Operators of last-mile delivery fleets, and the firms that build lockers and vending bodies for them, need a driverless four-wheel delivery chassis with a sensor tower and an open deck. It works on campus roads and quiet streets among pedestrians, all day and in all weathers. The buyer changes the body, not the vehicle, so sensing, driving and braking must work with any body or none. The bodies draw 12 V and 24 V and exchange data with the chassis.

A person standing beside it must be able to stop it by hand, without software. It must brake by itself if its supply fails, stay parked on its steepest ramp without power, and be freed by hand for towing. Depot staff service it with ordinary tools.

It is a middle-priced product: cost matters, but less than days off the road. The maker is a small vehicle builder with sheet, tube, welding, machining and plastics shops, and has regular suppliers of castings, mouldings, gears, heat treatment, coatings, electronics and vehicle parts.

| Need | Target or limit |
|---|---|
| Volume | 300 a year |
| Payload | 450 kg |
| Room for a body | 1000 long x 900 wide, its floor at most 650 high |
| Speed | 20 km/h |
| Traction supply, drive rating | 72 V, 3 kW |
| Slopes, laden | 4% without limit; 15% for a minute at reduced speed |
| Stop from 20 km/h, laden, dry and level | within 6 m, also after a power failure |
| Turning radius, kerb to kerb | at most 3.2 m |
| Range, laden, level, averaging 10 km/h | 40 km |
| Overall size | 2100 x 1250 x 1900 mm |
| Empty mass | at most 400 kg |
| Ground clearance | at least 70 mm |
| Main forward sensor | at least 1.4 m up |
| Number plates | 440 x 140 mm, front and rear |
| Air | -10 to 45 °C, rain and full sun |

The designer's answer:

**What the wheels must carry**

1. *Load cases.* I size for the limits: 400 kg empty plus 450 kg, so 850 kg. The body's fixings centre 771 mm behind the front axle on a 1020 mm wheelbase. With the empty mass taken midway, the rear axle bears 200 + 450 x 771 / 1020 = 540 kg, or 270 kg a tyre; a front tyre bears 155 kg. Kerbs count as three times that.

2. *Tyres.* All four are 446 x 125 mm, on 12 x 4.00 cast wheels. Tyre and wheel are specified for 375 kg at 550 kPa. A larger tyre would need larger arches and take deck or battery room.

**Tower in front, cargo behind**

3. *Layout.* The tower stands over the front axle and leaves about 1130 mm of deck behind it. Sensors on the cargo body would need calibrating at every change of body, and a bare chassis would be blind. The lidar looks out at 1622 mm.

4. *Steered front wheels.* Skid steering saves the linkage, but turning on the spot drags the lighter front axle sideways: about 0.7 x 3040 N x 1.02 m = 2170 N m. Over the 830 mm track that is 2.6 kN forward on one side and back on the other, which is more than this drive has, and it wears tyres.

**A frame on two levels**

5. *Frame.* The deck tubes' tops lie at 575 mm and the floor tubes' at 215 mm, tied by posts and 45° braces. The lower level carries the battery and the suspension pivots, which a single deck-level ladder would need long hangers for. Main tubes are 40 x 40 x 3 in S235. Eight M10 inserts stand 5 mm above the deck rails, so a body rests on steel and not on the skin's edge, which is 3 mm up.

**Axles, steering, drive and brakes**

6. *Rigid axles.* Wishbones at four corners mean many more joints, and half shafts that bend. Instead each axle has two one-piece arms of 25 mm S355 plate in rubber bushes, a lateral rod and two coil-over dampers. The price is unsprung mass. The front beam, 50 x 50 x 4, sees 4560 N x 175 mm / 9500 mm³ = 84 MPa at the kerb load. Damper forks are 41 mm wide for eyes of 39.8, and shims fill the rest, so the bolts don't bend the lugs.

7. *Steering.* Turning a parked front wheel takes about 0.7 x 1520 N x 0.091 m = 97 N m. With the tie rods' levers that asks 1.9 kN of the rack in the middle and 2.7 kN at lock. The motor gives 1.85 N m x 20 x 0.7 / 13.5 mm = 1.9 kN rated and 4.6 kN peak. One braked wheel at lock pulls 2.1 kN, because the kingpin stands 80 mm inboard of the wheel's plane. The motor's spring-applied brake holds 4 N m x 20 / 13.5 mm = 5.9 kN.

8. *Drive.* Hub motors would each have to make 200 N m directly. One 3 kW motor with a 12:1 axle gearbox and differential gives 35 x 12 x 0.95 = 400 N m peak and 114 N m rated: 1.79 kN and 511 N at the tyres. At 850 kg, 4% takes 433 N and 15% takes 1.34 kN. A half shaft 30 mm across at its bearing, 65 mm from the wheel's plane, bends with 65 MPa, and 195 MPa at the kerb load; hence 42CrMo4.

9. *Brakes.* Front pistons of 36 mm at 5 MPa press with 5.1 kN. With pads of 0.4 friction that is 2 x 0.4 x 5.1 kN x 78 mm = 318 N m a wheel. With the rear brakes the vehicle gets 3.5 kN, or 4.2 m/s². A valve that opens without current lets an accumulator brake all four wheels. The drive motor's brake holds 32 x 12 / 0.223 = 1.72 kN against 1.24 kN on the ramp. It acts through the differential, so the rear calipers have parking motors too. At their 9 kN either wheel's brake holds 2 x 0.4 x 9 kN x 78 mm / 0.223 m = 2.5 kN. Their driver has its own capacitors, and winds both on 3 s after 12 V or the brake unit fails, when the stop of 1.6 s is over. Fed by the brake unit alone they would stay open then, and one rear wheel on ice would let the vehicle roll. Taken at 15 A for a second each, they need 2 x 12 V x 15 A x 1 s = 360 J; 16 F between 13 and 9 V give 700 J.

**A tower that keeps its aim, and skins that grow**

10. *Tower.* Lidar and driving cameras stand on a frame of 30 mm slotted aluminium, not on plastic. A one-piece shell would need a very large tool. Three tiers let the lower two be bent from flat ABS, and only the top one needs forming.

11. *Skins.* A side panel is anchored at its middle. Half its length grows by 530 x 0.00008 x 40 K = 1.7 mm, so its other fixings slide and its end seams are 4 mm. Four screws each of nose and tail hide behind the number plates, which are held by reclosable tape.

**Energy and leads**

12. *Battery.* The 72 V, 64 Ah pack (4.6 kWh) lies between the axles and slides out to the right. Rolling takes 100 N x 40 km / 0.8 = 1.4 kWh, and electronics, taken at 600 W for four hours, 2.4 kWh.

13. *Leads.* They run in lanes under the deck and cross to the axles in loose loops. Stop buttons cut drive and steering by wire alone, and open the brake unit's own stop loop. Two CAN ports and a 12/24 V outlet serve the body.

**Making 300 a year**

- Tubes and bosses: sawn, drilled in jigs, MIG welded, powder coated. Joints are plain butts wherever possible.
- Lugs, axle plates, trays, brackets: laser cut, some bent; no tools of their own.
- Knuckles, hubs, shafts, steering gear: turned or milled. Bores that must line up are finished after welding.
- Nose, tail, side panels, hatches, top tier: thermoformed ABS; fascias in smoked acrylic.
- Pods, camera blisters, lidar frame: injection moulded, since they are small and need crisp pockets.
- Bought: motors, gearboxes, dampers, calipers, wheels, battery, sensors, power electronics.

**Assembly and service**

1. Weld and coat the frame; build both axles on benches.
2. Hang the axles, shim the upper damper eyes, fit the lateral rods.
3. Fit undertray, electronics tray, battery, then the front tray with the brake unit.
4. Bolt on the tower frame with its sensors.
5. Fit lamps, lower skins and liners, then tower tiers from the bottom up, then wheels.

For service, four M10 bolts free the battery once its leads are unplugged, and two screws stop it two thirds out. The controller has two plugs, reached from above with the body off, and four screws, reached from below with the battery taken out. For towing there are two brake release levers, a knob on the fail-safe valve and a hexagon on each rear caliper.

**Check against the brief**

- Payload 450 kg: rear tyres at 72% of their specified rating on the level, and by estimate near all of it on the outside of a 0.2 g bend; to be tested, and the supplier must confirm the rating. The frame's stress at the kerb load is still to be worked out.
- Body room: met, about 1130 x 990 for 1000 x 900, floor at 580 of 650.
- Speed, 72 V, 3 kW: met; 2860 rpm / 12 = 238 rpm, 20 km/h.
- Slopes: met on force, 511 N for 433 and 1.79 kN for 1.34; motor heating on the ramp, at 2.6 times the rated torque, to be tested.
- Stop: 3.7 m plus 1.7 m for 0.3 s of delay, 5.4 m; to be tested, above all on the accumulator, which must still give 4.3 MPa to keep within 6 m.
- Turning radius: met, 1020 / sin 23° + 80 + 62 = 2.75 m of 3.2.
- Range: 3.8 of 4.6 kWh, which leaves a body 200 W; the buyer must state its draw, and the supplier the pack's capacity at -10 °C; to be tested.
- Size: met, 1852 x 1105 x 1715 within 2100 x 1250 x 1900.
- Mass: planned at 350 kg, though the pieces are estimated at 364 without harness and fluids, against a limit of 400; to be weighed.
- Ground clearance: met, 87 mm empty and above 80 laden, under the front arms, for 70.
- Sensor height, plates: met, lidar at 1622 mm for 1400, plates 440 x 140.
- Weather: electrical units are sealed singly; heat and rain to be tested. The pack mustn't be charged below 0 °C and has no heater, so it needs one or a warm depot.
- Holding on the ramp: met, also after a power failure; either rear wheel's brake holds 2.5 kN against 1.24 kN. If the other rear wheel stands on ice, nose down and laden, with the mass taken 0.8 m up, its tyre grips with 0.7 x (2650 - 1240 x 0.8 / 1.02 / 2) N = 1.5 kN. Empty, it has next to no margin on ice; to be worked out from weighed axle loads, and to be tested. If it slips, the front wheels need parking brakes too.
- Towing: met by the releases above.
- Ordinary tools: met, spanners, sockets, hexagon keys, a pin punch and circlip pliers; the 55 kg battery needs a lifting table too, and the wheel bearings a press.
- Stop by hand: four buttons, on the tower's front and both its sides and at the tail, all in both stop circuits. With those at the left and the tail alone, somebody on the right or in front would have none in reach. Met once the supplier confirms that the brake unit's stop input works without software, and the front button has the rail named below.
- Volume: the processes suit 300 a year; cost: not costed.

Weak spots that stay open: the tyre may be a made-to-order batch, and a scooter tyre of that size is no spare, so the buyer must be asked to stock some. At full lock, bump and roll the front tyres clear their liners by an estimated 6 mm, from which tolerances are still to be taken. The side radars sit on the tower's skin, which gives an estimated 0.05 mm per newton; their aim in wind is to be worked out. The front stop button sits midway between the leaning posts, where the skin gives an estimated 0.4 mm per newton, so at 30 N it sinks in by about 12 mm; it needs a rail behind it between the posts, which isn't in the model yet; to be tested.

design.py (build123d, millimetres) builds the pieces and their assembly, and ends with product, the parts list, where each made piece names the folder of its shop programs. Its other words: bodies: what moves as one, the first standing still; joins: how the copies of a body hold; joints: a tree, each at 0 in the pose drawn; stops: copies that meet at the end of a range; loops: pins that close a linkage; couples: gears, screws, belts and cables; followers: pushed along until they touch; rolls: how it runs on the floor; springs: their two ends; cables: drawn only; order: each copy with the way it comes from, and how far; show: about six seconds of the product at work; along: threaded on before the wire is fixed; slings: cloth or cord fast to two bodies; bends: pressed aside as the other moves; carries: the load of its use; yearly: how many are made in a year; spec: the ratings, loads, sizes and flows of such a product; drives: what moves each axis; tools: tool points with their payload. Part 1 of 7:

FILE: design.py
"""Drive-by-wire delivery chassis with a sensor tower. The nose points to -y, the vehicle's left is +x, the origin lies on the floor under the front axle."""

import functools
import math
from itertools import pairwise
from typing import NamedTuple

from build123d import *


# ---------------------------------------------------------------- Axles and wheels
WHEELBASE, TRACK = 1020, 830
TYRE_R, TYRE_W = 223, 125
TYRE_BEAD, TYRE_WALL, TYRE_CROWN = 12, 11, 15  # a goods carcass of 8 ply rating, with doubled bead wires
WHEEL_KG, TYRE_KPA = 375, 550  # what each tyre and rim is rated for, and the pressure that all four run at, cold
AXLE_Z = TYRE_R
RIM_R, BEAD_R, RIM_FACE, RIM_BACK = 170, 152, 36, -86  # face and back from the mounting face
RIM_OFFSET, RIM_PAD = 25, 14
RIM_W = 101.6  # between the flanges of a 12 x 4.00 rim, ISO 4000-2
MOUNT_X = TRACK / 2 + RIM_OFFSET
STUD_PCD, STUD_OUT, PILOT_D, CAP_D, CAP_BARB = 100, 25, 58, 66, 0.4
SPOKE_ROOT, SPOKE_TIP, SPOKE_W, LACE_W = (48, 48), (41, 150), 9, 5
SPOKE_DEPTH = 34  # inward from the bright face
LACE_TIP = (-95, 119)
REAR_WHEEL_TURN = 30

# ---------------------------------------------------------------- Lower skin
WALL, SEAM = 3, 1  # formed wall; gap between two skins
DRAFT = 2.5
MID_Y = 522  # the middle of skin and frame
HALF_W, SKIN_TOP, SKIRT_Z, CHIN_Z = 510, 578, 166, 178
TUCK, TUCK_Z, TUCK_R = 17, 360, 1500  # the skirt leans in below TUCK_Z
NOSE_SHOULDER, DECK_SHOULDER, SHOULDER_R = (27, 29), (14, 14), 12  # wide, high
SEAM_Y, PANEL_SEAM = -10, 4  # 40 K closes the gaps at a side panel's ends by 2 and 3
NOSE_Y, CROWN_R, CORNER_R = -382, 2000, 75
PAD_Y, PAD_HALF, PAD_DRAFT, PAD_R, PAD_ROOT_R = -396, 264, 10, 7, 4  # the number plate's carrier
FRONT_ARCH, REAR_ARCH = (0, 243, 281, 14), (WHEELBASE, 251, 273, 0)  # y, z, radius, flare of the legs
LINER_X, LINER_GAP, LINER_SCREW_X, LINER_SCREW_Z = 300, 0.6, (330, 445), 235
HATCH_W, HATCH_H, HATCH_Z, HATCH_R, HATCH_GAP = 332, 294, 362, 30, 2.5
FASCIA_W, FASCIA_H, FASCIA_Z = 820, 204, 445
FASCIA_RIM_Y, FASCIA_FLOOR_Y, FASCIA_BACK_Y, FASCIA_RIM_W = -388, -378, -325, 24
LAMP_X, LAMP_D, LAMP_BODY_D = 301, 114, 104
PLATE_W, PLATE_H, PLATE_Z, PLATE_T, TAPE_T = 440, 140, 268, 3, 5
SONAR_D, SONAR_HOLE, SONAR_Z = 30, 22, 506
SIDE_SONAR_Y, WING_SONAR_Y, CORNER_SONAR_ANGLE = (271, 775), -177, 12.4
TAIL_SONAR, FASCIA_SONAR = (-256, 537), (193, 491)
PANEL_SCREW_Y, PANEL_SCREW_Z, TAIL_SCREW = (678, 1031), 550, (-243, 485)
CARRIER_SCREWS = [(x, z) for x in (-190, 190) for z in (230, 305)]
NOSE_BLISTER, SIDE_BLISTER, TAIL_BLISTER = (-264, 506), (374, 546), (-158, 537)  # y, z of their cameras
NOSE_EYE, SIDE_EYE, TAIL_EYE = 11, 15, 20  # how far these stand out
LEAD_HOLE, M5_HOLE, M6_HOLE, M8_HOLE, M10_HOLE, M12_HOLE = 8, 5.5, 6.6, 9, 11, 12.5
M4_HOLE, RIVET_NUT_D, VENT = 4.5, 9, 4
COLLAR_HOLE, FLUSH_HOLE, COLLAR_RISE = 10.5, 14, 1.1  # flanged sleeves take the screws' force, and leave the plastic room to grow
COVER_D = 21  # the white caps over the tower's screws
BOSS_SLEEVE, SLOT_SLEEVE = (9, 15), (12, 18)  # shank and flange; the larger one bridges a profile's slot
# A side panel is anchored at its middle, by the skirt bracket. Its other fixings slide 4.5 each way along the vehicle, where 40 K takes 1.6
PANEL_SLEEVE, PANEL_SLOT, BRACKET_SLOT, TAIL_HOLE = (9, 22), (18, 12), (18, 10), 14
GLUE = 0.1

# ---------------------------------------------------------------- Tower skin
LEAN, ROOF_FALL = 13, 1.5
TOWER_FOOT_Y, TOWER_BACK_Y, TOWER_TOP = -339, 240, 1715
TOWER_R, ROOF_R = 150, 28
TIER_SEAMS, TIER_GAP, SEAM_FOAM = (793, 1309), 3, 4.5
POST_Y, SIDE_SCREW_Z = 211, (617, 750, 836, 1266, 1353, 1510)
FACE_SCREW_X, FACE_SCREW_Z = 285, (849, 1251)
BUTTON_Y, BUTTON_Z, PANEL_HOLE = 170, (1383, 1479), 22.5
LIDAR_Z, LIDAR_WINDOW, LIDAR_MOUTH, LIDAR_FRAME, LIDAR_OPENING = 1622, (124, 82), (170, 118), (222, 144), (150, 106)
LIDAR_FRAME_Y, LIDAR_WINDOW_Y = -126, -102
CAMERA_W, CAMERA_H, CAMERA_DEPTH, CAMERA_GAP, CAMERA_STAND = 17, 32, 8, 2, 19  # the opening in a blister, the gap round the camera in it, and how far its face stands before the skin
CENTRE_CAMERA, HIGH_CAMERA, CORNER_CAMERA = (0, 1494), (180, 1654), (331, 1482)  # x, z
STOP_AT, RIGHT_STOP_AT, DISPLAY_AT, DISPLAY_CUT = (140, 1200), (95, 1170), (50, 1040), (166, 100)  # y, z on the tower's sides, where no cargo body covers them; the display is on the left
POD_AT, POD_Z, POD_TURN, POD_WALL = (519, -296), 708, 40, 2.6
POD_SECTIONS = [(-140, -32, -2, 167, 90, 12), (-62, -31, -2, 159, 82, 12), (0, 0, 1, 92, 68, 12)]  # depth, middle, width, height, corner
POD_CAP = [(-12, 1, 1, 82, 58, 10), (6, 1, 1, 74, 54, 10)]
POD_LEAD = (430, -262)

# ---------------------------------------------------------------- Frame
TUBE, SMALL_TUBE, FRAME_WALL, TUBE_WALL = 40, 30, 3, 2
DECK_Z, FLOOR_Z = 575, 215  # tops of the two levels
DECK_MID, DECK_UNDER, FLOOR_MID, FLOOR_UNDER = DECK_Z - TUBE / 2, DECK_Z - TUBE, FLOOR_Z - TUBE / 2, FLOOR_Z - TUBE
RAIL_X, SPINE_X, END_Y = 445, 176, -255
BAY_Y = (335, 2 * MID_Y - 335)
CROSS_Y = (0, *BAY_Y, WHEELBASE)
RAIL_L, BAY_L = 2 * (MID_Y - END_Y) - TUBE, BAY_Y[1] - BAY_Y[0] - TUBE
BRACE_RUN, HANGER_X, HANGER_Z = 190, 190, 200
# A cargo body sits on the inserts, which stand above the skin's edge, and keeps 40 from the vents in the tower's back
INSERT_D, INSERT_PROUD, CARGO_Y, BATTERY_BOLT_Y = 20, 5, (420, 624, 860, 1180), (MID_Y - 100, MID_Y + 100)
BRACKET_Y, SKIRT_SCREW_Y = (-110, 130), (MID_Y - 50, MID_Y + 50)
SKIN_BRACKET_T, TIER_SCREW_X, FOOT_Y = 2, 70, -130
BULKHEAD_Y, BULKHEAD_T = END_Y - TUBE / 2, 2  # its back
BOSS_D, POST_D, SKIN_BOSS_D = 12, 16, 18
UNDERTRAY_X = (-380, 0, 380)
FRONT_TRAY_Y = (-170, 120)

# ---------------------------------------------------------------- Suspension
PIVOT_Z, LUG_REACH, PLATE, EYE_W = FLOOR_MID, 30, 5, 40
FRONT_PIVOT_Y, REAR_PIVOT_Y = BAY_Y[0] - TUBE / 2 - LUG_REACH, BAY_Y[1] + TUBE / 2 + LUG_REACH
ARM_L, FRONT_ARM_SLOPE, REAR_ARM_SLOPE, ARM_BOLT = 345, 14, 9, 250
ARM_T, ARM_EYE_R, ARM_BOSS_R, ARM_WINDOW, ARM_LEAD_IN = 25, 24, 32, (160, 22), 1
BUSH_D, BUSH_W, BUSH_GRIP = 38, 36, 0.08
LINK_X, LINK_Y, LINK_LUG_W, LINK_LUG_REACH = -110, 70, 40, 70  # the lateral rod's ball on the frame, and that on the axle
DAMPER_X, DAMPER_LOWS, DAMPER_TOP = 240, (292, 268), DECK_UNDER - LUG_REACH  # front and rear
SHIM_D, SHIM_BORE, SHIM_T = 19, 13, 1  # DIN 988. A damper's eye lies against its outboard lug; shims, picked at assembly, fill the room to the inboard one to within 0.1 before the nut is tightened
DROOP, BUMPS, BUFFER_L = 15, (35, 40), 18  # to the buffers, which give 5 more. With 3 degrees of roll on top the tyres clear liners and screws by 14, and by 6 at full lock
SPRING_D, SPRING_WIRE, SPRING_SEATS = 68, 9, (33, 32)  # from the lower and from the upper eye

# ---------------------------------------------------------------- Front axle and steering
BEAM, BEAM_WALL, BEAM_HALF = 50, 4, 265
KINGPIN_X, KINGPIN_D, KINGPIN_FOOT_D, KINGPIN_BUSH_D, KINGPIN_BUSH_L = 335, 20, 15, 26, 25
BUSH_PRESS = 0.06  # a bronze bush's oversize; its bore closes by two thirds of that
WEB_T, EAR_T, CHEEK_T, CHEEK_LAP = 10, 12, 6, 55
KNUCKLE, KNUCKLE_H, THRUST_T, END_FLOAT = 50, 76, 4, 0.5
BRACKET_X, BRACKET_T = 358, 6  # caliper bracket, on both axles
STEER_ARM, STEER_ARM_T, ACKERMANN = 110, 12, 20
TAPER_D, TAPER, STUD_SEAT = 14, 0.1, -20  # a ball stud's cone of 1:10, and how far from its ball that starts
RACK_Z, RACK_D, RACK_PITCH_LINE = AXLE_Z + STEER_ARM_T / 2 - STUD_SEAT, 22, 7.5
MODULE, PINION_TEETH, PINION_FACE, BACKLASH = 1.5, 18, 24, 0.04
HOUSING_HALF, HOUSING_Y, HOUSING_LOW, HOUSING_TOP = 58, (-45, 50), -36, 42
RACK_BUSH_D, RACK_BUSH_L, COLLAR = 28, 20, 12
RACK_PLAY, TOOTH_RELIEF = 0.18, (21, 1.5)  # in the bushes, for the yoke to close the mesh; diameter and offset of the arc that keeps the teeth off the bronze
YOKE_BORE, YOKE_BACK, YOKE_L, YOKE_POCKET, YOKE_LIFT = 22.5, 32, 26, (14.5, 18), 0.1  # its back from the rack's axis; its screw is backed off by the lift
YOKE_THREAD, YOKE_THREAD_L, YOKE_SCREW_L, YOKE_NUT_H = (24, 1.5), 16, 30, 12
YOKE_SPRING, YOKE_WIRE, YOKE_COILS, YOKE_FREE = 14, 2.5, 3.5, 21.5  # 250 N
SOCKET_L, SOCKET_BALL, BALL_D, BOOT_SEAT = 30, 18, 22, (14, 20, 30)  # the stem's diameter, from, to
WORM_RATIO, WORM_CENTRES, WORM_BOX_H, WORM_BORE = 20, 50, 68, 25
GUSSET_X, GUSSET_DEPTH, GUSSET_TIP, GUSSET_PRONG = 49, 40, 135, 12
TOW_AT, TOW_R, TOW_HOLE, TOW_T = (-75, -45), 25, 28, 10  # y and z from the axle

# ---------------------------------------------------------------- Hubs and brakes
HUB_X, HUB_D, HUB_FLANGE_D, HUB_FLANGE_T, SPIGOT_D = 381, 88, 126, 12, 56
DISC_D, DISC_T, DISC_PCD = 190, 4, 73
DISC_X = HUB_X + DISC_T / 2
HUB_BEARING, WHEEL_BEARING, SHOULDER_FILLET = (25, 52, 37), (30, 62, 16), 1  # bore, outside, width: a double-row unit in front, a 6206 at the rear
TIGHT, SNUG, HUB_PRESS = 0.02, 0.01, 0.05  # N7 for an outer ring that only its fit holds, K7 for one that is clamped as well, R7 for one that turns
CIRCLIP_D, CIRCLIP_T, CIRCLIP_GROOVE = 55, 2, 2.15  # DIN 472 for a bore of 52
NUT_X, SHAFT_END_X, HUB_WASHERS = 434, 468, ((37, 3), (44, 8))  # outside and thickness: ISO 7089 on a front bearing's inner ring, DIN 7349 across a rear hub's bore
CASTLE_H, CASTLE_CROWN, CASTLE_SLOT, LOCK_PIN_D, LOCK_PIN_TURN = (16, 22), 28, 4.5, 4, 45  # DIN 935, tightened to 200 N m and on to the next slot; the pin goes in between the wheel studs
CALIPER_EAR, PAD_TRAVEL, PISTON_DS = (62, 50), 0.5, (36, 25)

# ---------------------------------------------------------------- Rear drive
GEAR_RADII, GEAR_SLOPE = (72, 18, 54, 18), 22  # crown wheel, its pinion, countershaft wheel, input pinion
GEARBOX_HALF, MOTOR_X, MOTOR_D, MOTOR_L, MOTOR_PCD = 68, 60, 140, 190, 165
MOTOR_PILOT, MOTOR_BRAKE_L = (110, 3), 55
FLANGE_D, FLANGE_T, FLANGE_PCD, FLANGE_PILOT, FLANGE_NECK = 130, 12, 106, (62, 4), 16
AXLE_TUBE_D, AXLE_TUBE_WALL, TUBE_SOCKET, HOUSING_X, RETAINER_PCD = 50, 5, 14, 300, 84
SPLINE_TEETH, SPLINE_SHIFT, SPLINE_TIP, SPLINE_X = 24, 0.8, 25.8, (14, 44)  # automobile spline JIS D 2001, 26 x 24 x 1, side fit, stub teeth with 20 degree flanks; the hob cuts its root 0.25 deeper
HALF_SHAFT_D, SPLINE_NECK, SEAL = 34, (23, 18), (52, 7)
SEAL_TRACK_D, TRACK_CONE, SEAL_LEAD_IN = 38, (12, 4), (0.6, 20)  # spline and shaft pass clear of the lip, and a cone, from and to so far before the seal, opens it; depth and angle at the seal's seat
KEY_W, KEY_H, KEY_L, HUB_KEY_L, KEY_DEPTH, KEY_RISE, KEY_X = 8, 7, 36, 45, 4, 3.3, 407  # DIN 6885, in the worm wheel and in the rear hubs
KEY_GRIP = 0.03  # a shaft's keyway is so much narrower than its key, P9

# ---------------------------------------------------------------- Tower frame and electrics
PROFILE, PROFILE_BORE, SLOT_W = 30, 6.8, 8.2
POST_X, POST_TOP, LEANING_L, LEANING_FOOT_Z = 452, 1680, 1090, 590
BEAM_Z = (865, 1235, 1563)
LUG_T, LUG_HOLES, SHEET, BEND_R = 4, (35, 85), 3, 4
SHELF_HALF, SHELF_SCREW_X = 305, 220
BACK_Y, BACK_SCREW_Z = POST_Y + PROFILE / 2, (680, 1100, 1620)
BACK_SLOT, BACK_GAP = (17, 13), 2  # the back's slots point midway between its middle screws, so it stays centred as it grows into the gap round its edge
FAN_AT, FAN_PITCH = (-180, 1080), 105  # x, z
BATTERY, BATTERY_FOOT_T = (820, 284, 176), 4  # it slides out to the right, under the open hatch
OUT_STOP_X, OUT_STOP_LUG_X = -RAIL_X, 110  # two screws meet the lugs on its sides when it is two thirds out
TRAY_Z, TRAY_HALF, TRAY_PLAY, TRAY_SCREW_X = 442, 425, 4, 400  # the top of the electronics tray; its room to each post
BOARD, BOARD_R, BOARD_T, BOARD_HOLES, BOARD_LIFT, LID_T = (136, 84), 3, 1.6, (63, 22), 12, 5
EARTH_Y, EARTH_BOSS_L, RING_T = MID_Y + 23, 12, 0.8
VALVE_Z, VALVE_PITCH, VALVE_PORT, ACCUMULATOR = 280, (38, 24), 14, (74, 104)  # the brakes' fail-safe valve, on the front bulkhead


# ================================================================ Helpers
LOW = (Align.CENTER, Align.CENTER, Align.MIN)
CUT = Mode.SUBTRACT
SIDES = (1, -1)
UP, DOWN, LEFT, RIGHT, AHEAD, ASTERN = (0, 0, 1), (0, 0, -1), (1, 0, 0), (-1, 0, 0), (0, -1, 0), (0, 1, 0)


def sin(degrees):
    return math.sin(math.radians(degrees))


def cos(degrees):
    return math.cos(math.radians(degrees))


def tan(degrees):
    return math.tan(math.radians(degrees))


def circle_of(count, diameter, start=0):
    return [(diameter / 2 * cos(start + 360 * k / count), diameter / 2 * sin(start + 360 * k / count)) for k in range(count)]


def corners(half_x, half_y):
    return [(sx * half_x, sy * half_y) for sx in SIDES for sy in SIDES]


def facing(point, way, x_dir=None):
    """The place at point whose z looks along way."""
    return Location(Plane(tuple(point), x_dir=x_dir, z_dir=tuple(way)))


def way_of(place, local=UP):
    """Where a direction of a placed piece points."""
    return tuple(round(v, 6) for v in (place * Pos(local)).position - place.position)


def point_of(place, local=(0, 0, 0)):
    return tuple(round(v, 3) for v in (place * Pos(tuple(local))).position)


def block(xs, ys, zs):
    return Solid.make_box(xs[1] - xs[0], ys[1] - ys[0], zs[1] - zs[0], Plane((xs[0], ys[0], zs[0])))


def rod(d, start, end, place=Location()):
    """A cylinder along the z of place."""
    return place * Solid.make_cylinder(d / 2, end - start, Plane((0, 0, start)))


def drill(d, places, depth=12, above=3):
    """Holes into the part that is being built, against the z of each place."""
    add([rod(d, -depth, above, place) for place in places], mode=CUT)


def mirrored(shape, plane=Plane.YZ):
    with BuildPart() as part:
        add(shape.mirror(plane))
    return part.part


def shifted(points, distance):
    """An open polyline moved to its left."""
    ways = [(Vector(b) - Vector(a)).normalized() for a, b in pairwise(points)]
    lefts = [Vector(-w.Y, w.X) for w in ways]
    mitres = [lefts[0], *((a + b) / (1 + a.dot(b)) for a, b in pairwise(lefts)), lefts[-1]]
    return [(p[0] + distance * m.X, p[1] + distance * m.Y) for p, m in zip(points, mitres)]


def outline(points):
    """A face through (x, y) or (x, y, corner radius)."""
    with BuildSketch(mode=Mode.PRIVATE) as sketch:
        ring = [p[:2] for p in points]
        clockwise = sum((b[0] - a[0]) * (b[1] + a[1]) for a, b in zip(ring, ring[1:] + ring[:1])) > 0
        Polygon(*(ring[::-1] if clockwise else ring), align=None)
        for x, y, radius in (p for p in points if len(p) > 2 and p[2]):
            fillet(sketch.vertices().sort_by_distance((x, y, 0))[0], radius)
    return sketch.sketch


def rounded(width, height, radius):
    return outline([(x, y, radius) for x, y in ((-width / 2, -height / 2), (width / 2, -height / 2), (width / 2, height / 2), (-width / 2, height / 2))])


def stadium(width, height):
    with BuildSketch(mode=Mode.PRIVATE) as sketch:
        SlotOverall(max(width, height), min(width, height), rotation=0 if width > height else 90)
    return sketch.sketch


def turned(profile):
    """A round piece about z from its half section, (radius, z) or (radius, z, corner radius)."""
    with BuildPart(mode=Mode.PRIVATE) as part:
        revolve(Plane.XZ * outline(profile), Axis.Z)
    return part.part


def stepped(steps, lead_in=0.5):
    """A half section from (diameter, from, to) in rising z, with a chamfer on each outer corner."""
    points = []
    for k, (d, start, end) in enumerate(steps):
        before, after = (steps[j][0] if 0 <= j < len(steps) else 0 for j in (k - 1, k + 1))
        points += [(d / 2 - lead_in, start), (d / 2, start + lead_in)] if d > before + 2 * lead_in and lead_in else [(d / 2, start)]
        points += [(d / 2, end - lead_in), (d / 2 - lead_in, end)] if d > after + 2 * lead_in and lead_in else [(d / 2, end)]
    return points


def filleted(section, d, z, radius):
    """A half section with a radius in its corner at that diameter and z."""
    return [(*point, radius) if point == (d / 2, z) else point for point in section]


def bored(steps, lead_in=0.5):
    """A bore's half section from (diameter, from, to) in rising z, with a chamfer at each mouth."""
    points = [(d / 2, z) for d, start, end in steps for z in (start, end)]
    (r0, z0), (r1, z1) = points[0], points[-1]
    return [(r0 + lead_in, z0), (r0, z0 + lead_in), *points[1:-1], (r1, z1 - lead_in), (r1 + lead_in, z1)]


class Round(NamedTuple):
    """A turned piece: its outside and its bore as half sections in rising z."""
    outside: list
    bore: list = ()


def round_piece(spec):
    axis = spec.bore or [(0, spec.outside[0][1]), (0, spec.outside[-1][1])]
    return turned([*spec.outside, *axis[::-1]])


def shaft(*steps):
    return round_piece(Round(stepped(steps, 0)))


def ring(outer, inner, start, end):
    return turned([(inner / 2, start), (outer / 2, start), (outer / 2, end), (inner / 2, end)])


PITCH = {3: 0.5, 4: 0.7, 5: 0.8, 6: 1, 8: 1.25, 10: 1.5, 12: 1.75}


class Hole(NamedTuple):
    """Drilled against the z of its place. A tapped one has d and depth of its thread; through: no drill point follows."""
    place: Location
    d: float
    depth: float
    tapped: bool = False
    through: bool = True


def cut_holes(holes):
    for hole in holes:
        r, core = hole.d / 2, (hole.d - PITCH[hole.d]) / 2 if hole.tapped else hole.d / 2
        floor = hole.depth + (3 * PITCH[hole.d] if hole.tapped else 0)
        point = [(r, -hole.depth), (core, -hole.depth), (core, -floor)] if hole.tapped else [(r, -floor)]
        add(rod(hole.d, -hole.depth - 0.5, 1, hole.place) if hole.through else hole.place * turned([(0, 1), (r, 1), *point, (0, -floor - 0.6 * core)]), mode=CUT)


def threads_of(holes):
    return [{"male": False, "d": h.d, "pitch": PITCH[h.d], "from": point_of(h.place), "to": point_of(h.place, (0, 0, -h.depth))} for h in holes if h.tapped]


class Bar(NamedTuple):
    """A length of stock from z = 0 up; a mitre leans its end along x."""
    section: dict
    length: float
    holes: list = ()
    mitres: tuple = (0, 0)


def square_tube(size, wall):
    return {"type": "box", "w": size, "h": size, "wall": wall, "r": 2 * wall}


def stock_face(section):
    with BuildSketch(mode=Mode.PRIVATE) as face:
        if section["type"] == "box":
            RectangleRounded(section["w"], section["h"], section["r"])
            RectangleRounded(section["w"] - 2 * section["wall"], section["h"] - 2 * section["wall"], section["r"] - section["wall"], mode=CUT)
        elif section["type"] == "polygon":
            add(outline(section["outline"]))
            Circle(PROFILE_BORE / 2, mode=CUT)
        elif section["type"] == "hex":
            RegularPolygon(section["af"] / 2, 6, major_radius=False)
        else:
            Circle(section["d"] / 2)
            if section["type"] == "tube":
                Circle(section["d"] / 2 - section["wall"], mode=CUT)
    return face.sketch


def bar(spec):
    with BuildPart() as part:
        extrude(Pos(0, 0, -40) * stock_face(spec.section), spec.length + 80, dir=UP)
        for z, mitre, keep in zip((0, spec.length), spec.mitres, (Keep.TOP, Keep.BOTTOM)):
            split(bisect_by=Plane((0, 0, z), z_dir=(-sin(mitre), 0, cos(mitre))), keep=keep)
        cut_holes(spec.holes)
    return part.part


class Flange(NamedTuple):
    """Bent up (or down, if negative) from the edge a to b, which has the base on its left. Its face counts x from the edge's middle toward a, y from the bend's end."""
    a: tuple
    b: tuple
    angle: float
    face: Sketch


class Sheet(NamedTuple):
    face: Sketch
    t: float
    flanges: list = ()
    r: float = BEND_R
    holes: list = ()  # drilled after cutting


def edge_place(flange):
    a, b = Vector(flange.a), Vector(flange.b)
    return facing((a + b) / 2, UP, tuple(a - b))


def flange_place(spec, flange):
    axis_z = spec.t + spec.r if flange.angle > 0 else -spec.r
    return edge_place(flange) * Pos(0, 0, axis_z) * Rot(flange.angle, 0, 0) * Pos(0, 0, -axis_z)


def sheet(spec):
    with BuildPart() as part:
        extrude(spec.face, spec.t, dir=UP)
        for flange in spec.flanges:
            edge, bent, width = edge_place(flange), flange_place(spec, flange), math.dist(flange.a, flange.b)
            axis = Axis(point_of(edge, (0, 0, spec.t + spec.r if flange.angle > 0 else -spec.r)), way_of(edge, LEFT if flange.angle > 0 else RIGHT))
            revolve(edge * (Plane.XZ * outline([(-width / 2, 0), (width / 2, 0), (width / 2, spec.t), (-width / 2, spec.t)])), axis, abs(flange.angle))
            add(bent * Solid.extrude(flange.face.face(), (0, 0, spec.t)))
        cut_holes(spec.holes)
    return part.part


def pierced(face, *holes):
    """A face less its holes: (diameter or cut-out, [centres]) each."""
    with BuildSketch(mode=Mode.PRIVATE) as sketch:
        add(face)
        for shape, centres in holes:
            with Locations(*centres):
                add(shape, mode=CUT) if isinstance(shape, Sketch) else Circle(shape / 2, mode=CUT)
    return sketch.sketch


def disc(d):
    with BuildSketch(mode=Mode.PRIVATE) as sketch:
        Circle(d / 2)
    return sketch.sketch


def tab(width, length, radius=3):
    return outline([(-width / 2, 0), (width / 2, 0), (width / 2, length, radius), (-width / 2, length, radius)])


def belt(*circles):
    """The face inside a band laid round circles (x, y, radius), given anticlockwise."""
    sides = []
    for (x0, y0, r0), (x1, y1, r1) in zip(circles, circles[1:] + circles[:1]):
        normal = math.degrees(math.atan2(y1 - y0, x1 - x0) - math.acos((r0 - r1) / math.hypot(x1 - x0, y1 - y0)))
        sides.append(((x0 + r0 * cos(normal), y0 + r0 * sin(normal)), (x1 + r1 * cos(normal), y1 + r1 * sin(normal))))
    with BuildSketch(mode=Mode.PRIVATE) as sketch:
        with BuildLine():
            for (start, end), (following, _) in zip(sides, sides[1:] + sides[:1]):
                TangentArc(end, following, tangent=Line(start, end) % 1)
        make_face()
    return sketch.sketch


def gear_face(module, teeth, thinner, shift=0, tip_d=None):
    """Involute teeth, the first on +x; thinner: play taken off each tooth."""
    pitch_r, thinner = module * teeth / 2, thinner - 2 * shift * module * tan(20)
    base, root, tip = pitch_r * cos(20), pitch_r + (shift - 1.25) * module, tip_d / 2 if tip_d else pitch_r + module
    involute = lambda r: math.degrees(math.sqrt(max(r / base, 1) ** 2 - 1) - math.acos(min(base / r, 1)))
    half = lambda r: 90 / teeth - math.degrees(thinner / 2 / pitch_r) + involute(pitch_r) - involute(r)
    at = lambda r, angle: (r * cos(angle), r * sin(angle))
    radii = [max(base, root), pitch_r, tip]
    with BuildSketch(mode=Mode.PRIVATE) as sketch:
        with BuildLine():
            for k in range(teeth):
                middle = 360 * k / teeth
                for s in SIDES:
                    ThreePointArc(*(at(r, middle + s * half(r)) for r in radii))
                    if root < base:
                        Line(at(root, middle + s * half(root)), at(base, middle + s * half(base)))
                Line(at(tip, middle - half(tip)), at(tip, middle + half(tip)))
                Line(at(root, middle + half(root)), at(root, middle + 360 / teeth - half(root)))
        make_face()
    return sketch.sketch


def hexagon(across_flats):
    return stock_face({"type": "hex", "af": across_flats})


# ================================================================ Lower skin
TO_TAIL = Pos(0, 2 * MID_Y, 0) * Rot(0, 0, 180)
ENDS = (Location(), TO_TAIL)
SHOULDER_END_Y = SEAM_Y + (NOSE_SHOULDER[0] - DECK_SHOULDER[0]) / tan(DRAFT)
TUCK_ANGLE = math.degrees(math.atan2(TUCK, TUCK_Z - SKIRT_Z))
SKIN_DEPTH, RUN_OUT = 66, 14  # how far the solid skin reaches in; how far it runs past its trimmed edges


def skin_section(shoulder, inset):
    """The skin's upright section, solid inward: x counts outward from its widest line, y is the height."""
    wide, high = shoulder
    line = [(-TUCK - 3 * RUN_OUT * tan(TUCK_ANGLE), SKIRT_Z - 3 * RUN_OUT), (0, TUCK_Z), (0, SKIN_TOP - high), (-wide * (1 + RUN_OUT / high), SKIN_TOP + RUN_OUT)]
    hem, waist, knee, rim = shifted(line, inset)
    return outline([hem, (*waist, TUCK_R - inset), (*knee, SHOULDER_R - inset), rim, (-SKIN_DEPTH, rim[1]), (-SKIN_DEPTH, hem[1])])


def wing_x(y):
    return HALF_W + (y - SEAM_Y) * tan(DRAFT)


def on_wing(side, y, z):
    """A place on a wing of the nose, looking out, with x toward the nose's tip."""
    return facing((side * wing_x(y), y, z), (side * cos(DRAFT), -sin(DRAFT), 0), (-side * sin(DRAFT), -cos(DRAFT), 0))


def on_crown(angle, z):
    return facing((CROWN_R * sin(angle), NOSE_Y + CROWN_R * (1 - cos(angle)), z), (sin(angle), -cos(angle), 0))


def on_side(side, y, z):
    return facing((side * HALF_W, y, z), (side, 0, 0), AHEAD)


def on_front(x, y, z):
    return facing((x, y, z), AHEAD, LEFT)


def nose_plan(inset, back):
    with BuildSketch(mode=Mode.PRIVATE) as plan:
        half = lambda y: wing_x(y) - inset / cos(DRAFT)
        add(outline([(-half(back), back), (-half(-500), -500), (half(-500), -500), (half(back), back)]))
        with Locations((0, NOSE_Y + CROWN_R)):
            Circle(CROWN_R - inset, mode=Mode.INTERSECT)
        fillet(plan.vertices().sort_by(Axis.Y)[:2], CORNER_R - inset)
    return plan.sketch


@functools.cache
def end_body(shoulder, inset=0, back=40):
    """The solid nose or tail, with the number plate's carrier."""
    path = Wire([e for e in nose_plan(0, back).edges() if e.center().Y < back - 1])
    start = Plane((wing_x(back), back, 0), x_dir=(cos(DRAFT), -sin(DRAFT), 0), z_dir=(-sin(DRAFT), -cos(DRAFT), 0))
    half, face, flank = PAD_HALF - inset * tan(45 - PAD_DRAFT / 2), PAD_Y + inset, 80
    with BuildPart(mode=Mode.PRIVATE) as body:
        sweep(start * skin_section(shoulder, inset), path)
        extrude(Plane.XY.offset(SKIRT_Z - 2.5 * RUN_OUT) * nose_plan(SKIN_DEPTH - 4, back), SKIN_TOP - SKIRT_Z + 3 * RUN_OUT, dir=UP)
        pad = [(-half, face, PAD_R - inset), (half, face, PAD_R - inset), (half + flank * tan(PAD_DRAFT), face + flank), (-half - flank * tan(PAD_DRAFT), face + flank)]
        extrude(Plane.XY.offset(SKIRT_Z - 2 * RUN_OUT) * outline(pad), FASCIA_Z - SKIRT_Z + 2 * RUN_OUT - inset, dir=UP)
        roots = [e for e in body.edges() if half + 2 < abs(e.center().X) < half + 15 and e.center().Y > face + 10 and e.center().Z < FASCIA_Z - 10 and abs(e.tangent_at(0.5).Z) > 0.9]
        fillet(roots, PAD_ROOT_R + inset)
    return body.part


@functools.cache
def side_body(inset=0, past=40):
    """The solid left flank; its shoulder widens under the tower."""
    at = lambda y: Plane((HALF_W, y, 0), x_dir=LEFT, z_dir=AHEAD)
    widest = tuple(a + (a - b) * past / (SHOULDER_END_Y - SEAM_Y) for a, b in zip(NOSE_SHOULDER, DECK_SHOULDER))
    deck = at(SHOULDER_END_Y) * skin_section(DECK_SHOULDER, inset)
    with BuildPart(mode=Mode.PRIVATE) as body:
        loft([at(SEAM_Y - past) * skin_section(widest, inset), deck], ruled=True)
        extrude(deck, 2 * MID_Y - SEAM_Y + past - SHOULDER_END_Y, dir=ASTERN)
    return body.part


def arch_line(arch, inset=0, floor=100):
    """A wheel arch in (y, z): front foot, front spring point, crown, rear spring point, rear foot."""
    y, z, radius, flare = arch
    spring_y, spring_z = (radius - inset) * cos(flare), z + (radius - inset) * sin(flare)
    foot_y = spring_y + (spring_z - floor) * tan(flare)
    return [(y - foot_y, floor), (y - spring_y, spring_z), (y, z + radius - inset), (y + spring_y, spring_z), (y + foot_y, floor)]


def arch_face(arch):
    points = arch_line(arch)
    with BuildSketch(mode=Mode.PRIVATE) as sketch:
        with BuildLine():
            Polyline(points[3], points[4], points[0], points[1])
            ThreePointArc(*points[1:4])
        make_face()
    return sketch.sketch


TAIL_ARCH = (2 * MID_Y - WHEELBASE, *REAR_ARCH[1:])  # the rear arch as the tail sees it
FASCIA_OPENING = stadium(FASCIA_W + 2 * SEAM, FASCIA_H + 2 * SEAM)
CORNER_SONARS = [on_crown(s * CORNER_SONAR_ANGLE, SONAR_Z) for s in SIDES]
NOSE_SONARS = CORNER_SONARS + [on_wing(s, WING_SONAR_Y, SONAR_Z) for s in SIDES]
TAIL_SONARS = CORNER_SONARS + [on_wing(s, *TAIL_SONAR) for s in SIDES]
CARRIER_HOLES = [on_front(x, PAD_Y, z) for x, z in CARRIER_SCREWS]
NOSE_BLISTERS, TAIL_BLISTERS = ([on_wing(s, *at) for s in SIDES] for at in (NOSE_BLISTER, TAIL_BLISTER))
TAIL_SCREWS = [on_wing(s, *TAIL_SCREW) for s in SIDES]
NOSE_HOLES = [(SONAR_HOLE, NOSE_SONARS), (COLLAR_HOLE, CARRIER_HOLES), (LEAD_HOLE, NOSE_BLISTERS)]
TAIL_HOLES = [(SONAR_HOLE, TAIL_SONARS), (COLLAR_HOLE, CARRIER_HOLES), (TAIL_HOLE, TAIL_SCREWS), (LEAD_HOLE, TAIL_BLISTERS)]


def side_holes(side):
    return [(SONAR_HOLE, [on_side(side, y, SONAR_Z) for y in SIDE_SONAR_Y]), (LEAD_HOLE, [on_side(side, *SIDE_BLISTER)])]


def end_shell(shoulder, arch, holes):
    with BuildPart() as shell:
        add(end_body(shoulder))
        add(end_body(shoulder, WALL, 60), mode=CUT)
        add(block((-600, 600), (-500, SEAM_Y - PANEL_SEAM / 2), (CHIN_Z, SKIN_TOP)), mode=Mode.INTERSECT)
        extrude(Plane.YZ * arch_face(arch), 600, both=True, mode=CUT)
        extrude(on_front(0, FASCIA_BACK_Y + 20, FASCIA_Z) * FASCIA_OPENING, 120, mode=CUT)
        for d, places in holes:
            drill(d, places, 8)
    return shell.part


def make_nose():
    return end_shell(NOSE_SHOULDER, FRONT_ARCH, NOSE_HOLES)


def make_tail():
    return end_shell(DECK_SHOULDER, TAIL_ARCH, TAIL_HOLES)


@functools.cache
def flank():
    with BuildPart(mode=Mode.PRIVATE) as wall:
        add(side_body())
        add(side_body(WALL, 60), mode=CUT)
        add(block((0, 600), (SEAM_Y + PANEL_SEAM / 2, 2 * MID_Y - SEAM_Y - PANEL_SEAM / 2), (SKIRT_Z, SKIN_TOP)), mode=Mode.INTERSECT)
    return wall.part


def hatch_outline(gap=0):
    return Pos(MID_Y, HATCH_Z) * rounded(HATCH_W + 2 * gap, HATCH_H + 2 * gap, HATCH_R + gap)


PANEL_SLOTS = [Pos(y, PANEL_SCREW_Z) * stadium(*PANEL_SLOT) for y in PANEL_SCREW_Y]


@functools.cache
def make_left_side_panel():
    with BuildPart() as panel:
        add(flank())
        for opening in (arch_face(FRONT_ARCH), arch_face(REAR_ARCH), hatch_outline(HATCH_GAP), *PANEL_SLOTS):
            extrude(Plane.YZ * opening, 600, dir=LEFT, mode=CUT)
        for d, places in side_holes(1):
            drill(d, places, 8)
    return panel.part


def make_right_side_panel():
    return mirrored(make_left_side_panel())


def make_hatch():
    with BuildPart() as hatch:
        add(flank())
        extrude(Plane.YZ * hatch_outline(), 600, dir=LEFT, mode=Mode.INTERSECT)
    return hatch.part


@functools.cache
def liner_surface(front):
    """The middle surface of a left arch liner, out to the skin: front leg, crown, rear leg."""
    points = arch_line(FRONT_ARCH if front else REAR_ARCH, LINER_GAP + WALL / 2, SKIRT_Z + 1)
    outer = 0 if front else 4
    points[outer] = arch_line(FRONT_ARCH if front else REAR_ARCH, LINER_GAP + WALL / 2, CHIN_Z + 1)[outer]
    root = [Vector(LINER_X, *p) for p in points]
    edges = [Edge.make_line(*root[:2]), Edge.make_three_point_arc(*root[1:4]), Edge.make_line(*root[3:])]
    end = end_body(NOSE_SHOULDER) if front else TO_TAIL * end_body(DECK_SHOULDER)
    strips = [Face.extrude(e, (HALF_W, 0, 0)) for e in edges]
    edge_x = lambda p: max(v.X for body in (end, side_body()) for v, _ in body.find_intersection_points(Axis(p, LEFT)) if body is not end or abs(p.Y - MID_Y) > MID_Y - SEAM_Y)
    rims = [[Vector(edge_x(p), p.Y, p.Z) for p in e.positions([k / n for k in range(n + 1)])] for e, n in zip(edges, (3, 18, 3))]
    return edges, strips, rims


def liner_screws(front):
    """Two at the crown and one in the leg beside the battery bay, looking into the arch."""
    arch = FRONT_ARCH if front else REAR_ARCH
    line, way = arch_line(arch, LINER_GAP + WALL, LINER_SCREW_Z), 1 if front else -1
    return [facing((x, *line[2]), DOWN) for x in LINER_SCREW_X] + [facing((RAIL_X, *line[4 if front else 0]), (0, -way * cos(arch[3]), -sin(arch[3])))]


@functools.cache
def liner(front):
    edges, strips, rims = liner_surface(front)
    with BuildPart() as part:
        for edge, strip, rim in zip(edges, strips, rims):
            curtain = Shell([Face.make_surface_from_curves(*(Edge.make_spline([p + strip.normal_at(p) * k * WALL for p in rim]) for k in SIDES))])
            add(Solid.thicken(strip, WALL / 2) + Solid.thicken(strip, -WALL / 2) - Solid.extrude(curtain.face(), (HALF_W, 0, 0)))
        drill(COLLAR_HOLE, liner_screws(front), 6)
    return part.part


def make_front_left_liner():
    return liner(True)


def make_front_right_liner():
    return mirrored(liner(True))


def make_rear_left_liner():
    return liner(False)


def make_rear_right_liner():
    return mirrored(liner(False))


FASCIA_DEPTH, FASCIA_DISH = FASCIA_BACK_Y - FASCIA_RIM_Y, FASCIA_FLOOR_Y - FASCIA_RIM_Y
FASCIA_SONARS = [facing((s * FASCIA_SONAR[0], FASCIA_SONAR[1] - FASCIA_Z, FASCIA_DEPTH - FASCIA_DISH), UP) for s in SIDES]


def fascia_body(inset, below=0):
    """The solid fascia, face up: a stadium with a raised rim round a sunken floor."""
    r, floor = FASCIA_H / 2, FASCIA_DEPTH - FASCIA_DISH
    line = [(r + below * tan(4), -below), (r - FASCIA_DEPTH * tan(4), FASCIA_DEPTH), (r - FASCIA_RIM_W, FASCIA_DEPTH), (r - FASCIA_RIM_W - 1.2 * FASCIA_DISH, floor), (0, floor)]
    foot, crest, lip, hollow, middle = shifted(line, inset)
    section = outline([foot, (*crest, 10 - inset), (*lip, 7 - inset), (*hollow, 4 + inset), middle, (0, foot[1])])
    straight = FASCIA_W - FASCIA_H
    with BuildPart(mode=Mode.PRIVATE) as body:
        for turn in (0, 180):
            end = Rot(0, 0, turn) * Pos(straight / 2, 0, 0)
            revolve(end * (Plane.YZ * section), Axis(end.position, DOWN), 180)
            extrude(end * (Plane.YZ * section), straight, dir=way_of(end, RIGHT))
    return body.part


FASCIA_MIDDLE = Pos(0, 0, FASCIA_DEPTH - FASCIA_DISH)


@functools.cache
def make_fascia():
    with BuildPart() as fascia:
        add(fascia_body(0, 5))
        add(fascia_body(WALL, 10), mode=CUT)
        split(bisect_by=Plane.XY)
        drill(LAMP_BODY_D + 2, [FASCIA_MIDDLE * Pos(s * LAMP_X, 0) for s in SIDES], 5, 1)
        drill(SONAR_HOLE, FASCIA_SONARS, 5, 1)
    return fascia.part


def make_tail_fascia():  # with a hole for the stop button
    with BuildPart() as fascia:
        add(make_fascia())
        drill(PANEL_HOLE, [FASCIA_MIDDLE], 5, 1)
    return fascia.part


def make_number_plate():  # Chinese standard plate, GA 36
    with BuildPart() as plate:
        extrude(rounded(PLATE_W, PLATE_H, 10), PLATE_T)
    return plate.part


def make_plate_tape():  # reclosable, as the screws of nose and tail lie behind the plates
    with BuildPart() as tape:
        extrude(rounded(PLATE_W - 8, 20, 3), TAPE_T)
    return tape.part


# ================================================================ Tower skin
def face_y(z, inset=0):
    return TOWER_FOOT_Y + (z - SKIN_TOP) * tan(LEAN) + inset / cos(LEAN)


def tower_x(y, inset=0):
    return wing_x(y) - NOSE_SHOULDER[0] - inset / cos(DRAFT)


def on_face(x, z, inset=0):
    """A place on the tower's leaning face, looking out."""
    return facing((x, face_y(z), z), (0, -cos(LEAN), sin(LEAN)), LEFT) * Pos(0, 0, -inset)


def on_tower_side(side, y, z):
    return facing((side * tower_x(y), y, z), (side * cos(DRAFT), -sin(DRAFT), 0), UP)


@functools.cache
def tower_body(inset=0, back=TOWER_BACK_Y + 20, foot=SKIN_TOP - 40):
    roof = lambda y: TOWER_TOP + (y - TOWER_BACK_Y) * tan(ROOF_FALL) - inset / cos(ROOF_FALL)
    brow = roof(face_y(roof(face_y(TOWER_TOP, inset)), inset))
    with BuildPart(mode=Mode.PRIVATE) as body:
        extrude(Plane.YZ * outline([(face_y(foot, inset), foot), (back, foot), (back, roof(back)), (face_y(brow, inset), brow)]), 600, both=True)
        extrude(outline([(s * tower_x(y, inset), y) for s, y in ((-1, -400), (1, -400), (1, 400), (-1, 400))]), 1800, dir=UP, mode=Mode.INTERSECT)
        fillet([e for e in body.edges() if 0.1 < abs(e.tangent_at(0).Y) < 0.9], TOWER_R - inset)
        fillet([e for e in body.faces().sort_by(Axis.Z)[-1].edges() if e.center().Y < back - 1], ROOF_R - inset)
    return body.part


TIER_SPANS = [(SKIN_TOP + SEAM, TIER_SEAMS[0] - TIER_GAP / 2), (TIER_SEAMS[0] + TIER_GAP / 2, TIER_SEAMS[1] - TIER_GAP / 2), (TIER_SEAMS[1] + TIER_GAP / 2, TOWER_TOP + 1)]
SIDE_SCREWS = [on_tower_side(s, POST_Y, z) for s in SIDES for z in SIDE_SCREW_Z]
FACE_SCREWS = [on_face(s * FACE_SCREW_X, z) for s in SIDES for z in FACE_SCREW_Z]
BUTTONS = [[on_tower_side(s, BUTTON_Y, z) for s in SIDES] for z in BUTTON_Z]
CAMERAS = [on_front(x, face_y(z) - CAMERA_STAND, z) for x, z in (CENTRE_CAMERA, *((s * x, z) for x, z in (HIGH_CAMERA, CORNER_CAMERA) for s in SIDES))]
CAMERA_OPENING = stadium(CAMERA_W + 5, CAMERA_H + 6)
TOWER_STOPS = [on_tower_side(1, *STOP_AT), on_tower_side(-1, *RIGHT_STOP_AT), on_face(0, STOP_AT[1])]  # left, right, front
DISPLAY_SEAT = on_tower_side(1, *DISPLAY_AT) * Rot(0, 0, 90)
DISPLAY_OPENING = DISPLAY_SEAT * rounded(*DISPLAY_CUT, 3)
POD_LEADS = [facing((s * POD_LEAD[0], POD_LEAD[1], POD_Z), (s * sin(45), -cos(45), 0)) for s in SIDES]


def tier_holes(k):
    low, high = TIER_SPANS[k]
    holes = [(FLUSH_HOLE, SIDE_SCREWS + FACE_SCREWS), (PANEL_HOLE, BUTTONS[0] + BUTTONS[1] + TOWER_STOPS), (2 * LEAD_HOLE, POD_LEADS)]
    return [(d, inside) for d, places in holes if (inside := [p for p in places if low < p.position.Z < high])]


def tier_core(k):
    """The solid tower, as high as one tier."""
    return tower_body() & block((-600, 600), (-500, TOWER_BACK_Y), TIER_SPANS[k])


def wrapping(core):
    """The faces of a slice of the tower that lie round its front and sides."""
    return [f for f in core.faces() if f.normal_at().Y < 0 and abs(f.normal_at().Z) < 0.5]


def band(k):
    """A tier that is bent from a flat sheet."""
    faces = wrapping(tier_core(k))
    with BuildPart() as shell:
        thicken(faces, -WALL)
        for d, places in tier_holes(k):
            drill(d, places, 12, 12)
    return shell.part


def make_lowest_tier():
    return band(0)

def make_middle_tier():
    with BuildPart() as shell:
        add(band(1))
        extrude(DISPLAY_OPENING, 2 * WALL, both=True, mode=CUT)
    return shell.part


def make_seam_strip(k):
    """Foam on a tier's upper edge, drawn before the next tier squeezes it by a third"""
    faces = wrapping(tower_body() & block((-600, 600), (-500, TOWER_BACK_Y), [TIER_SEAMS[k] + s * SEAM_FOAM / 2 for s in (-1, 1)]))
    with BuildPart() as strip:
        thicken(faces, -WALL)
    return strip.part


def make_top_tier():
    with BuildPart() as shell:
        add(tier_core(2))
        add(tower_body(WALL, TOWER_BACK_Y + 40, SKIN_TOP - 60), mode=CUT)
        for d, places in tier_holes(2):
            drill(d, places, 12, 12)
        extrude(on_front(0, 0, LIDAR_Z) * rounded(*LIDAR_OPENING, 10), 200, mode=CUT)
        for camera in CAMERAS:
            extrude(camera * CAMERA_OPENING, -2 * CAMERA_STAND, mode=CUT)
    return shell.part


# ================================================================ Moulded blisters, bonded to the skins. z looks out, and is the way that the cavity leaves
MOULD_WALL, MOULD_DRAFT, EYE_D, EYE_DEPTH = 2.2, 1.5, 14, 6
BLISTER_EDGE, ROOT_BLEND, BLEND_LIP = 4, 5, 1


class Moulding(NamedTuple):
    """Its outer body, solid, with the pockets that open outward; the hollow behind; and the skin that it is cut to."""
    body: Part
    hollow: Part
    skin: Part


def moulding(spec):
    with BuildPart() as part:
        add(spec.body)
        add([spec.hollow, spec.skin], mode=CUT)
    return part.part


def bump(sections, edge, inset=0):
    """Through sections (z, x, y, width, height, corner radius), from below; its top edge is rounded."""
    with BuildPart(mode=Mode.PRIVATE) as body:
        loft([Pos(x, y, z - inset) * rounded(w - 2 * inset, h - 2 * inset, max(r - inset, 1)) for z, x, y, w, h, r in sections], ruled=True)
        if edge > inset:
            fillet(body.edges().group_by(Axis.Z)[-1], edge - inset)
    return body.part


def seat(size, depth, wall=0, floor=0):
    """A drafted pocket for a camera whose face is the origin, or the cup round it."""
    at = lambda z: [v + 0.2 + 2 * wall + 2 * (z + depth) * tan(MOULD_DRAFT) for v in size]
    with BuildPart(mode=Mode.PRIVATE) as pocket:
        loft([Pos(0, 0, z) * (disc(at(z)[0]) if size[0] == size[1] else stadium(*at(z))) for z in (-depth - GLUE - floor, 3)], ruled=True)
    return pocket.part


def tower_skin(place):
    return place.inverse() * tower_body(-GLUE)


def blended(sections, edge, place):
    """A bump with a blend round its root on the tower. That ends in a lip, as a feather edge wouldn't fill"""
    with BuildPart(mode=Mode.PRIVATE) as part:
        add(place.inverse() * tower_body(-GLUE - BLEND_LIP))
        add(bump(sections, edge))
        fillet(part.edges(Select.NEW), ROOT_BLEND)
        add(bump(sections, 0, -0.6 * ROOT_BLEND), mode=Mode.INTERSECT)
    return part.part


def blister(outer, sections, skin, size=(CAMERA_W, CAMERA_H), depth=CAMERA_DEPTH, floor=0):
    """With a floor it carries its camera; without, it is a collar round one that stands on the frame."""
    with BuildPart(mode=Mode.PRIVATE) as body:
        add(outer)
        add(seat(size, depth), mode=CUT)
    with BuildPart(mode=Mode.PRIVATE) as hollow:
        add(bump(sections, BLISTER_EDGE, MOULD_WALL))
        add(seat(size, depth, 2, floor), mode=CUT)
        if floor:
            add(rod(LEAD_HOLE, -depth - floor - 1, -depth))
    return Moulding(body.part, hollow.part, skin)


def mirrored_moulding(spec):
    return Moulding(*(solid.mirror(Plane.YZ) for solid in spec))


def side_camera_blister(sections, height, skin=block((-200, 200), (-100, 100), (-80, GLUE))):
    return blister(bump(sections, BLISTER_EDGE), sections, Pos(0, 0, -height) * skin, (EYE_D, EYE_D), EYE_DEPTH, floor=2)


def centre_blister():
    sections = [(-40, 0, 9, 70, 84, 10), (1, 0, 0, 44, 54, 10)]
    return blister(blended(sections, BLISTER_EDGE, CAMERAS[0]), sections, tower_skin(CAMERAS[0]))


@functools.cache
def high_blister():
    sections = [(-38, 34, 1, 126, 70, 32), (1, 2, 0, 46, 52, 20)]
    return blister(blended(sections, BLISTER_EDGE, CAMERAS[1]), sections, tower_skin(CAMERAS[1]))


@functools.cache
def corner_blister():
    sections = [(-57, 16, 0, 108, 88, 14), (1, 7, 0, 60, 60, 14)]
    return blister(blended(sections, BLISTER_EDGE, CAMERAS[3]), sections, tower_skin(CAMERAS[3]))


def nose_blister():
    return side_camera_blister([(-26, -14, 0, 92, 45, 21), (0, -10, 0, 52, 32, 15)], NOSE_EYE, NOSE_BLISTERS[0].inverse() * Solid.extrude(nose_plan(-GLUE, 0).face(), (0, 0, SKIN_TOP)))


def side_blister():
    return side_camera_blister([(-18, -15, 0, 92, 33, 15), (0, -8, 0, 52, 26, 12)], SIDE_EYE)


def tail_blister():
    return side_camera_blister([(-23, -26, 0, 122, 47, 10), (0, -16, 0, 84, 40, 10)], TAIL_EYE)


LIDAR_PLACE = on_front(0, LIDAR_FRAME_Y, LIDAR_Z)
WINDOW_DEPTH, WINDOW_T, WINDOW_LAP = LIDAR_WINDOW_Y - LIDAR_FRAME_Y, 2, 4


def lidar_frame():
    """Its funnel reaches through the shell's opening and carries the window."""
    (w, h), (mouth_w, mouth_h), (window_w, window_h) = LIDAR_FRAME, LIDAR_MOUTH, LIDAR_WINDOW
    sections = [(-56, 0, 0, w + 10, h + 5, 14), (0, 0, 0, w - 10, h - 4, 12)]
    funnel = lambda grow, past: bump([(-WINDOW_DEPTH - past, 0, 0, window_w + 2 * (grow - past), window_h + 2 * (grow - past), 4 + grow), (past, 0, 0, mouth_w + 2 * (grow + past), mouth_h + 2 * (grow + past), 8 + grow)], 0)
    with BuildPart(mode=Mode.PRIVATE) as body:
        add(blended(sections, 5, LIDAR_PLACE))
        add(funnel(0, 0.2), mode=CUT)
    with BuildPart(mode=Mode.PRIVATE) as hollow:
        add(bump(sections, 5, MOULD_WALL))
        add(funnel(WINDOW_LAP, 0), mode=CUT)
    with BuildPart(mode=Mode.PRIVATE) as skin:
        add(tower_skin(LIDAR_PLACE))
        extrude(rounded(*LIDAR_OPENING, 10), -WINDOW_DEPTH, mode=CUT)
    return Moulding(body.part, hollow.part, skin.part)


POD_PLACES = [facing((s * POD_AT[0], POD_AT[1], POD_Z), (s * sin(POD_TURN), -cos(POD_TURN), 0), (cos(POD_TURN), s * sin(POD_TURN), 0)) for s in SIDES]


@functools.cache
def pod():
    """The left one; the radar's window stands proud of its end."""
    def capped(stem, inset):
        with BuildPart(mode=Mode.PRIVATE) as body:
            add([stem, bump(POD_CAP, 4, inset)])
        return body.part

    return Moulding(capped(blended(POD_SECTIONS, 5, POD_PLACES[0]), 0), capped(bump(POD_SECTIONS, 5, POD_WALL), POD_WALL), tower_skin(POD_PLACES[0]))


def make_centre_blister():
    return moulding(centre_blister())


def make_left_high_blister():
    return moulding(high_blister())


def make_right_high_blister():
    return mirrored(make_left_high_blister())


def make_left_corner_blister():
    return moulding(corner_blister())


def make_right_corner_blister():
    return mirrored(make_left_corner_blister())


def make_nose_blister():
    return moulding(nose_blister())


def make_side_blister():
    return moulding(side_blister())


def make_tail_blister():
    return moulding(tail_blister())


def make_lidar_frame():
    return moulding(lidar_frame())


def make_lidar_window():
    with BuildPart() as window:
        extrude(rounded(*(v + 2 * WINDOW_LAP for v in LIDAR_WINDOW), 8), WINDOW_T)
    return window.part


def make_left_pod():
    return moulding(pod())


def make_right_pod():
    return mirrored(make_left_pod())


# ================================================================ Wheels: z is the axis, outward from the mounting face
def make_tyre():
    half, seat = TYRE_W / 2, RIM_W / 2
    outside = [(BEAD_R, seat), (RIM_R + 1, seat), (RIM_R + 5, half - 1), (RIM_R + 16, half + 1), (TYRE_R, half - 2, 30)]
    toe, wall, crown = seat - TYRE_BEAD, half - TYRE_WALL, TYRE_R - TYRE_CROWN
    inside = [(BEAD_R, toe), (RIM_R + 4, toe), (RIM_R + 18, wall), (crown - 9, wall - 4), (crown, half - 26)]
    across = lambda line: line + [(r, -z, *rest) for r, z, *rest in line[::-1]]
    return turned([(r, z - RIM_OFFSET, *rest) for r, z, *rest in across(outside) + across(inside)[::-1]])


def make_rim():  # its drop well and its valve are left out
    def spoke(root, tip, width):
        with BuildSketch(mode=Mode.PRIVATE) as bar:
            for turn in range(4):
                for s in SIDES:
                    (x0, y0), (x1, y1) = ((s * x * cos(90 * turn) - y * sin(90 * turn), s * x * sin(90 * turn) + y * cos(90 * turn)) for x, y in (root, tip))
                    SlotCenterPoint(((x0 + x1) / 2, (y0 + y1) / 2), (x1, y1), width)
            Circle(BEAD_R - 2, mode=Mode.INTERSECT)
        return bar.sketch

    face, back, inner = RIM_FACE, RIM_BACK, BEAD_R - 6
    flange, spoke_back = (face - back - RIM_W) / 2, Pos(0, 0, face - 1 - SPOKE_DEPTH)
    with BuildPart() as rim:
        add(turned([(inner + 3, face - 1), (RIM_R - 10, face), (RIM_R - 8, face - 2), (RIM_R - 5, face), (RIM_R - 2, face), (RIM_R, face - 2), (RIM_R, face - flange), (BEAD_R, face - flange),
                    (BEAD_R, back + flange), (RIM_R, back + flange), (RIM_R, back), (inner + 4, back), (inner, back + 4), (inner, face - 6)]))
        add(turned([(PILOT_D / 2 + 0.05, 0), (72, 0), (72, RIM_PAD), (CAP_D / 2 + 3, RIM_PAD), (CAP_D / 2 + 2, face - 1), (PILOT_D / 2 + 0.05, face - 1)]))
        extrude(spoke_back * spoke(SPOKE_ROOT, SPOKE_TIP, SPOKE_W), SPOKE_DEPTH)
        extrude(spoke_back * spoke((26, 26), SPOKE_ROOT, 2 * SPOKE_W), SPOKE_DEPTH)
        extrude(Pos(0, 0, 8) * spoke(SPOKE_ROOT, LACE_TIP, LACE_W), face - 20)
        drill(PILOT_D + 0.1, [Pos(0, 0, face)], face)
        add(rod(PILOT_D + 1.5, face - 13, face - 8.9), mode=CUT)  # groove for the cap's barb
        drill(M10_HOLE, [Pos(*p, RIM_PAD) for p in circle_of(4, STUD_PCD)], RIM_PAD)
        drill(25, [Pos(*p, face) for p in circle_of(4, STUD_PCD)], face - RIM_PAD)
    return rim.part


def make_centre_cap():
    r, top, end = PILOT_D / 2, RIM_FACE + 7, RIM_FACE - 12
    barb = [(r, end + 3), (r + 0.05 + CAP_BARB, end + 2.6), (r - 0.5, end)]
    with BuildPart() as cap:
        add(turned([(0, top), (12, top), (CAP_D / 2 - 3, top - 2), (CAP_D / 2, top - 5), (CAP_D / 2, RIM_FACE - 1), (r, RIM_FACE - 1), *barb, (r - 1.5, end), (r - 1.5, top - 4), (0, top - 2.5)]))
        add([Rot(0, 0, 45 * k) * block((-CAP_D, CAP_D), (-1, 1), (end, RIM_FACE - 1)) for k in range(4)], mode=CUT)  # eight fingers
    return cap.part


# ================================================================ Lamps and sensors in the skin: z looks out
LAMP_DEPTH, LAMP_PCD = BULKHEAD_Y - BULKHEAD_T - FASCIA_FLOOR_Y, 70


def make_lamp():
    r = LAMP_D / 2
    with BuildPart() as lamp:
        add(turned([(0, -LAMP_DEPTH), (44, -LAMP_DEPTH), (LAMP_BODY_D / 2, -60), (LAMP_BODY_D / 2, 0.5), (r, 0.5), (r, 5), (r - 2, 7), (r - 7, 7), (r - 8, 2), (r - 12, -12), (0, -16)]))
        extrude(Pos(0, 0, -16) * rounded(2 * r - 12, 12, 1), 20)  # the bar between the two beams
        for s in SIDES:
            extrude(Pos(0, s * 27, -16) * rounded(36, 36, 10), 19)
        drill(5, [facing((*p, -LAMP_DEPTH), DOWN) for p in circle_of(3, LAMP_PCD, 90)])
    return lamp.part


def make_sonar():
    r = SONAR_D / 2
    return turned([(0, 2.6), (8, 2.6), (8.5, 2), (9, 2.6), (r - 1, 2.4), (r, 1.5), (r, GLUE), (SONAR_HOLE / 2 - 0.2, GLUE), (SONAR_HOLE / 2 - 0.2, -18), (0, -18)])
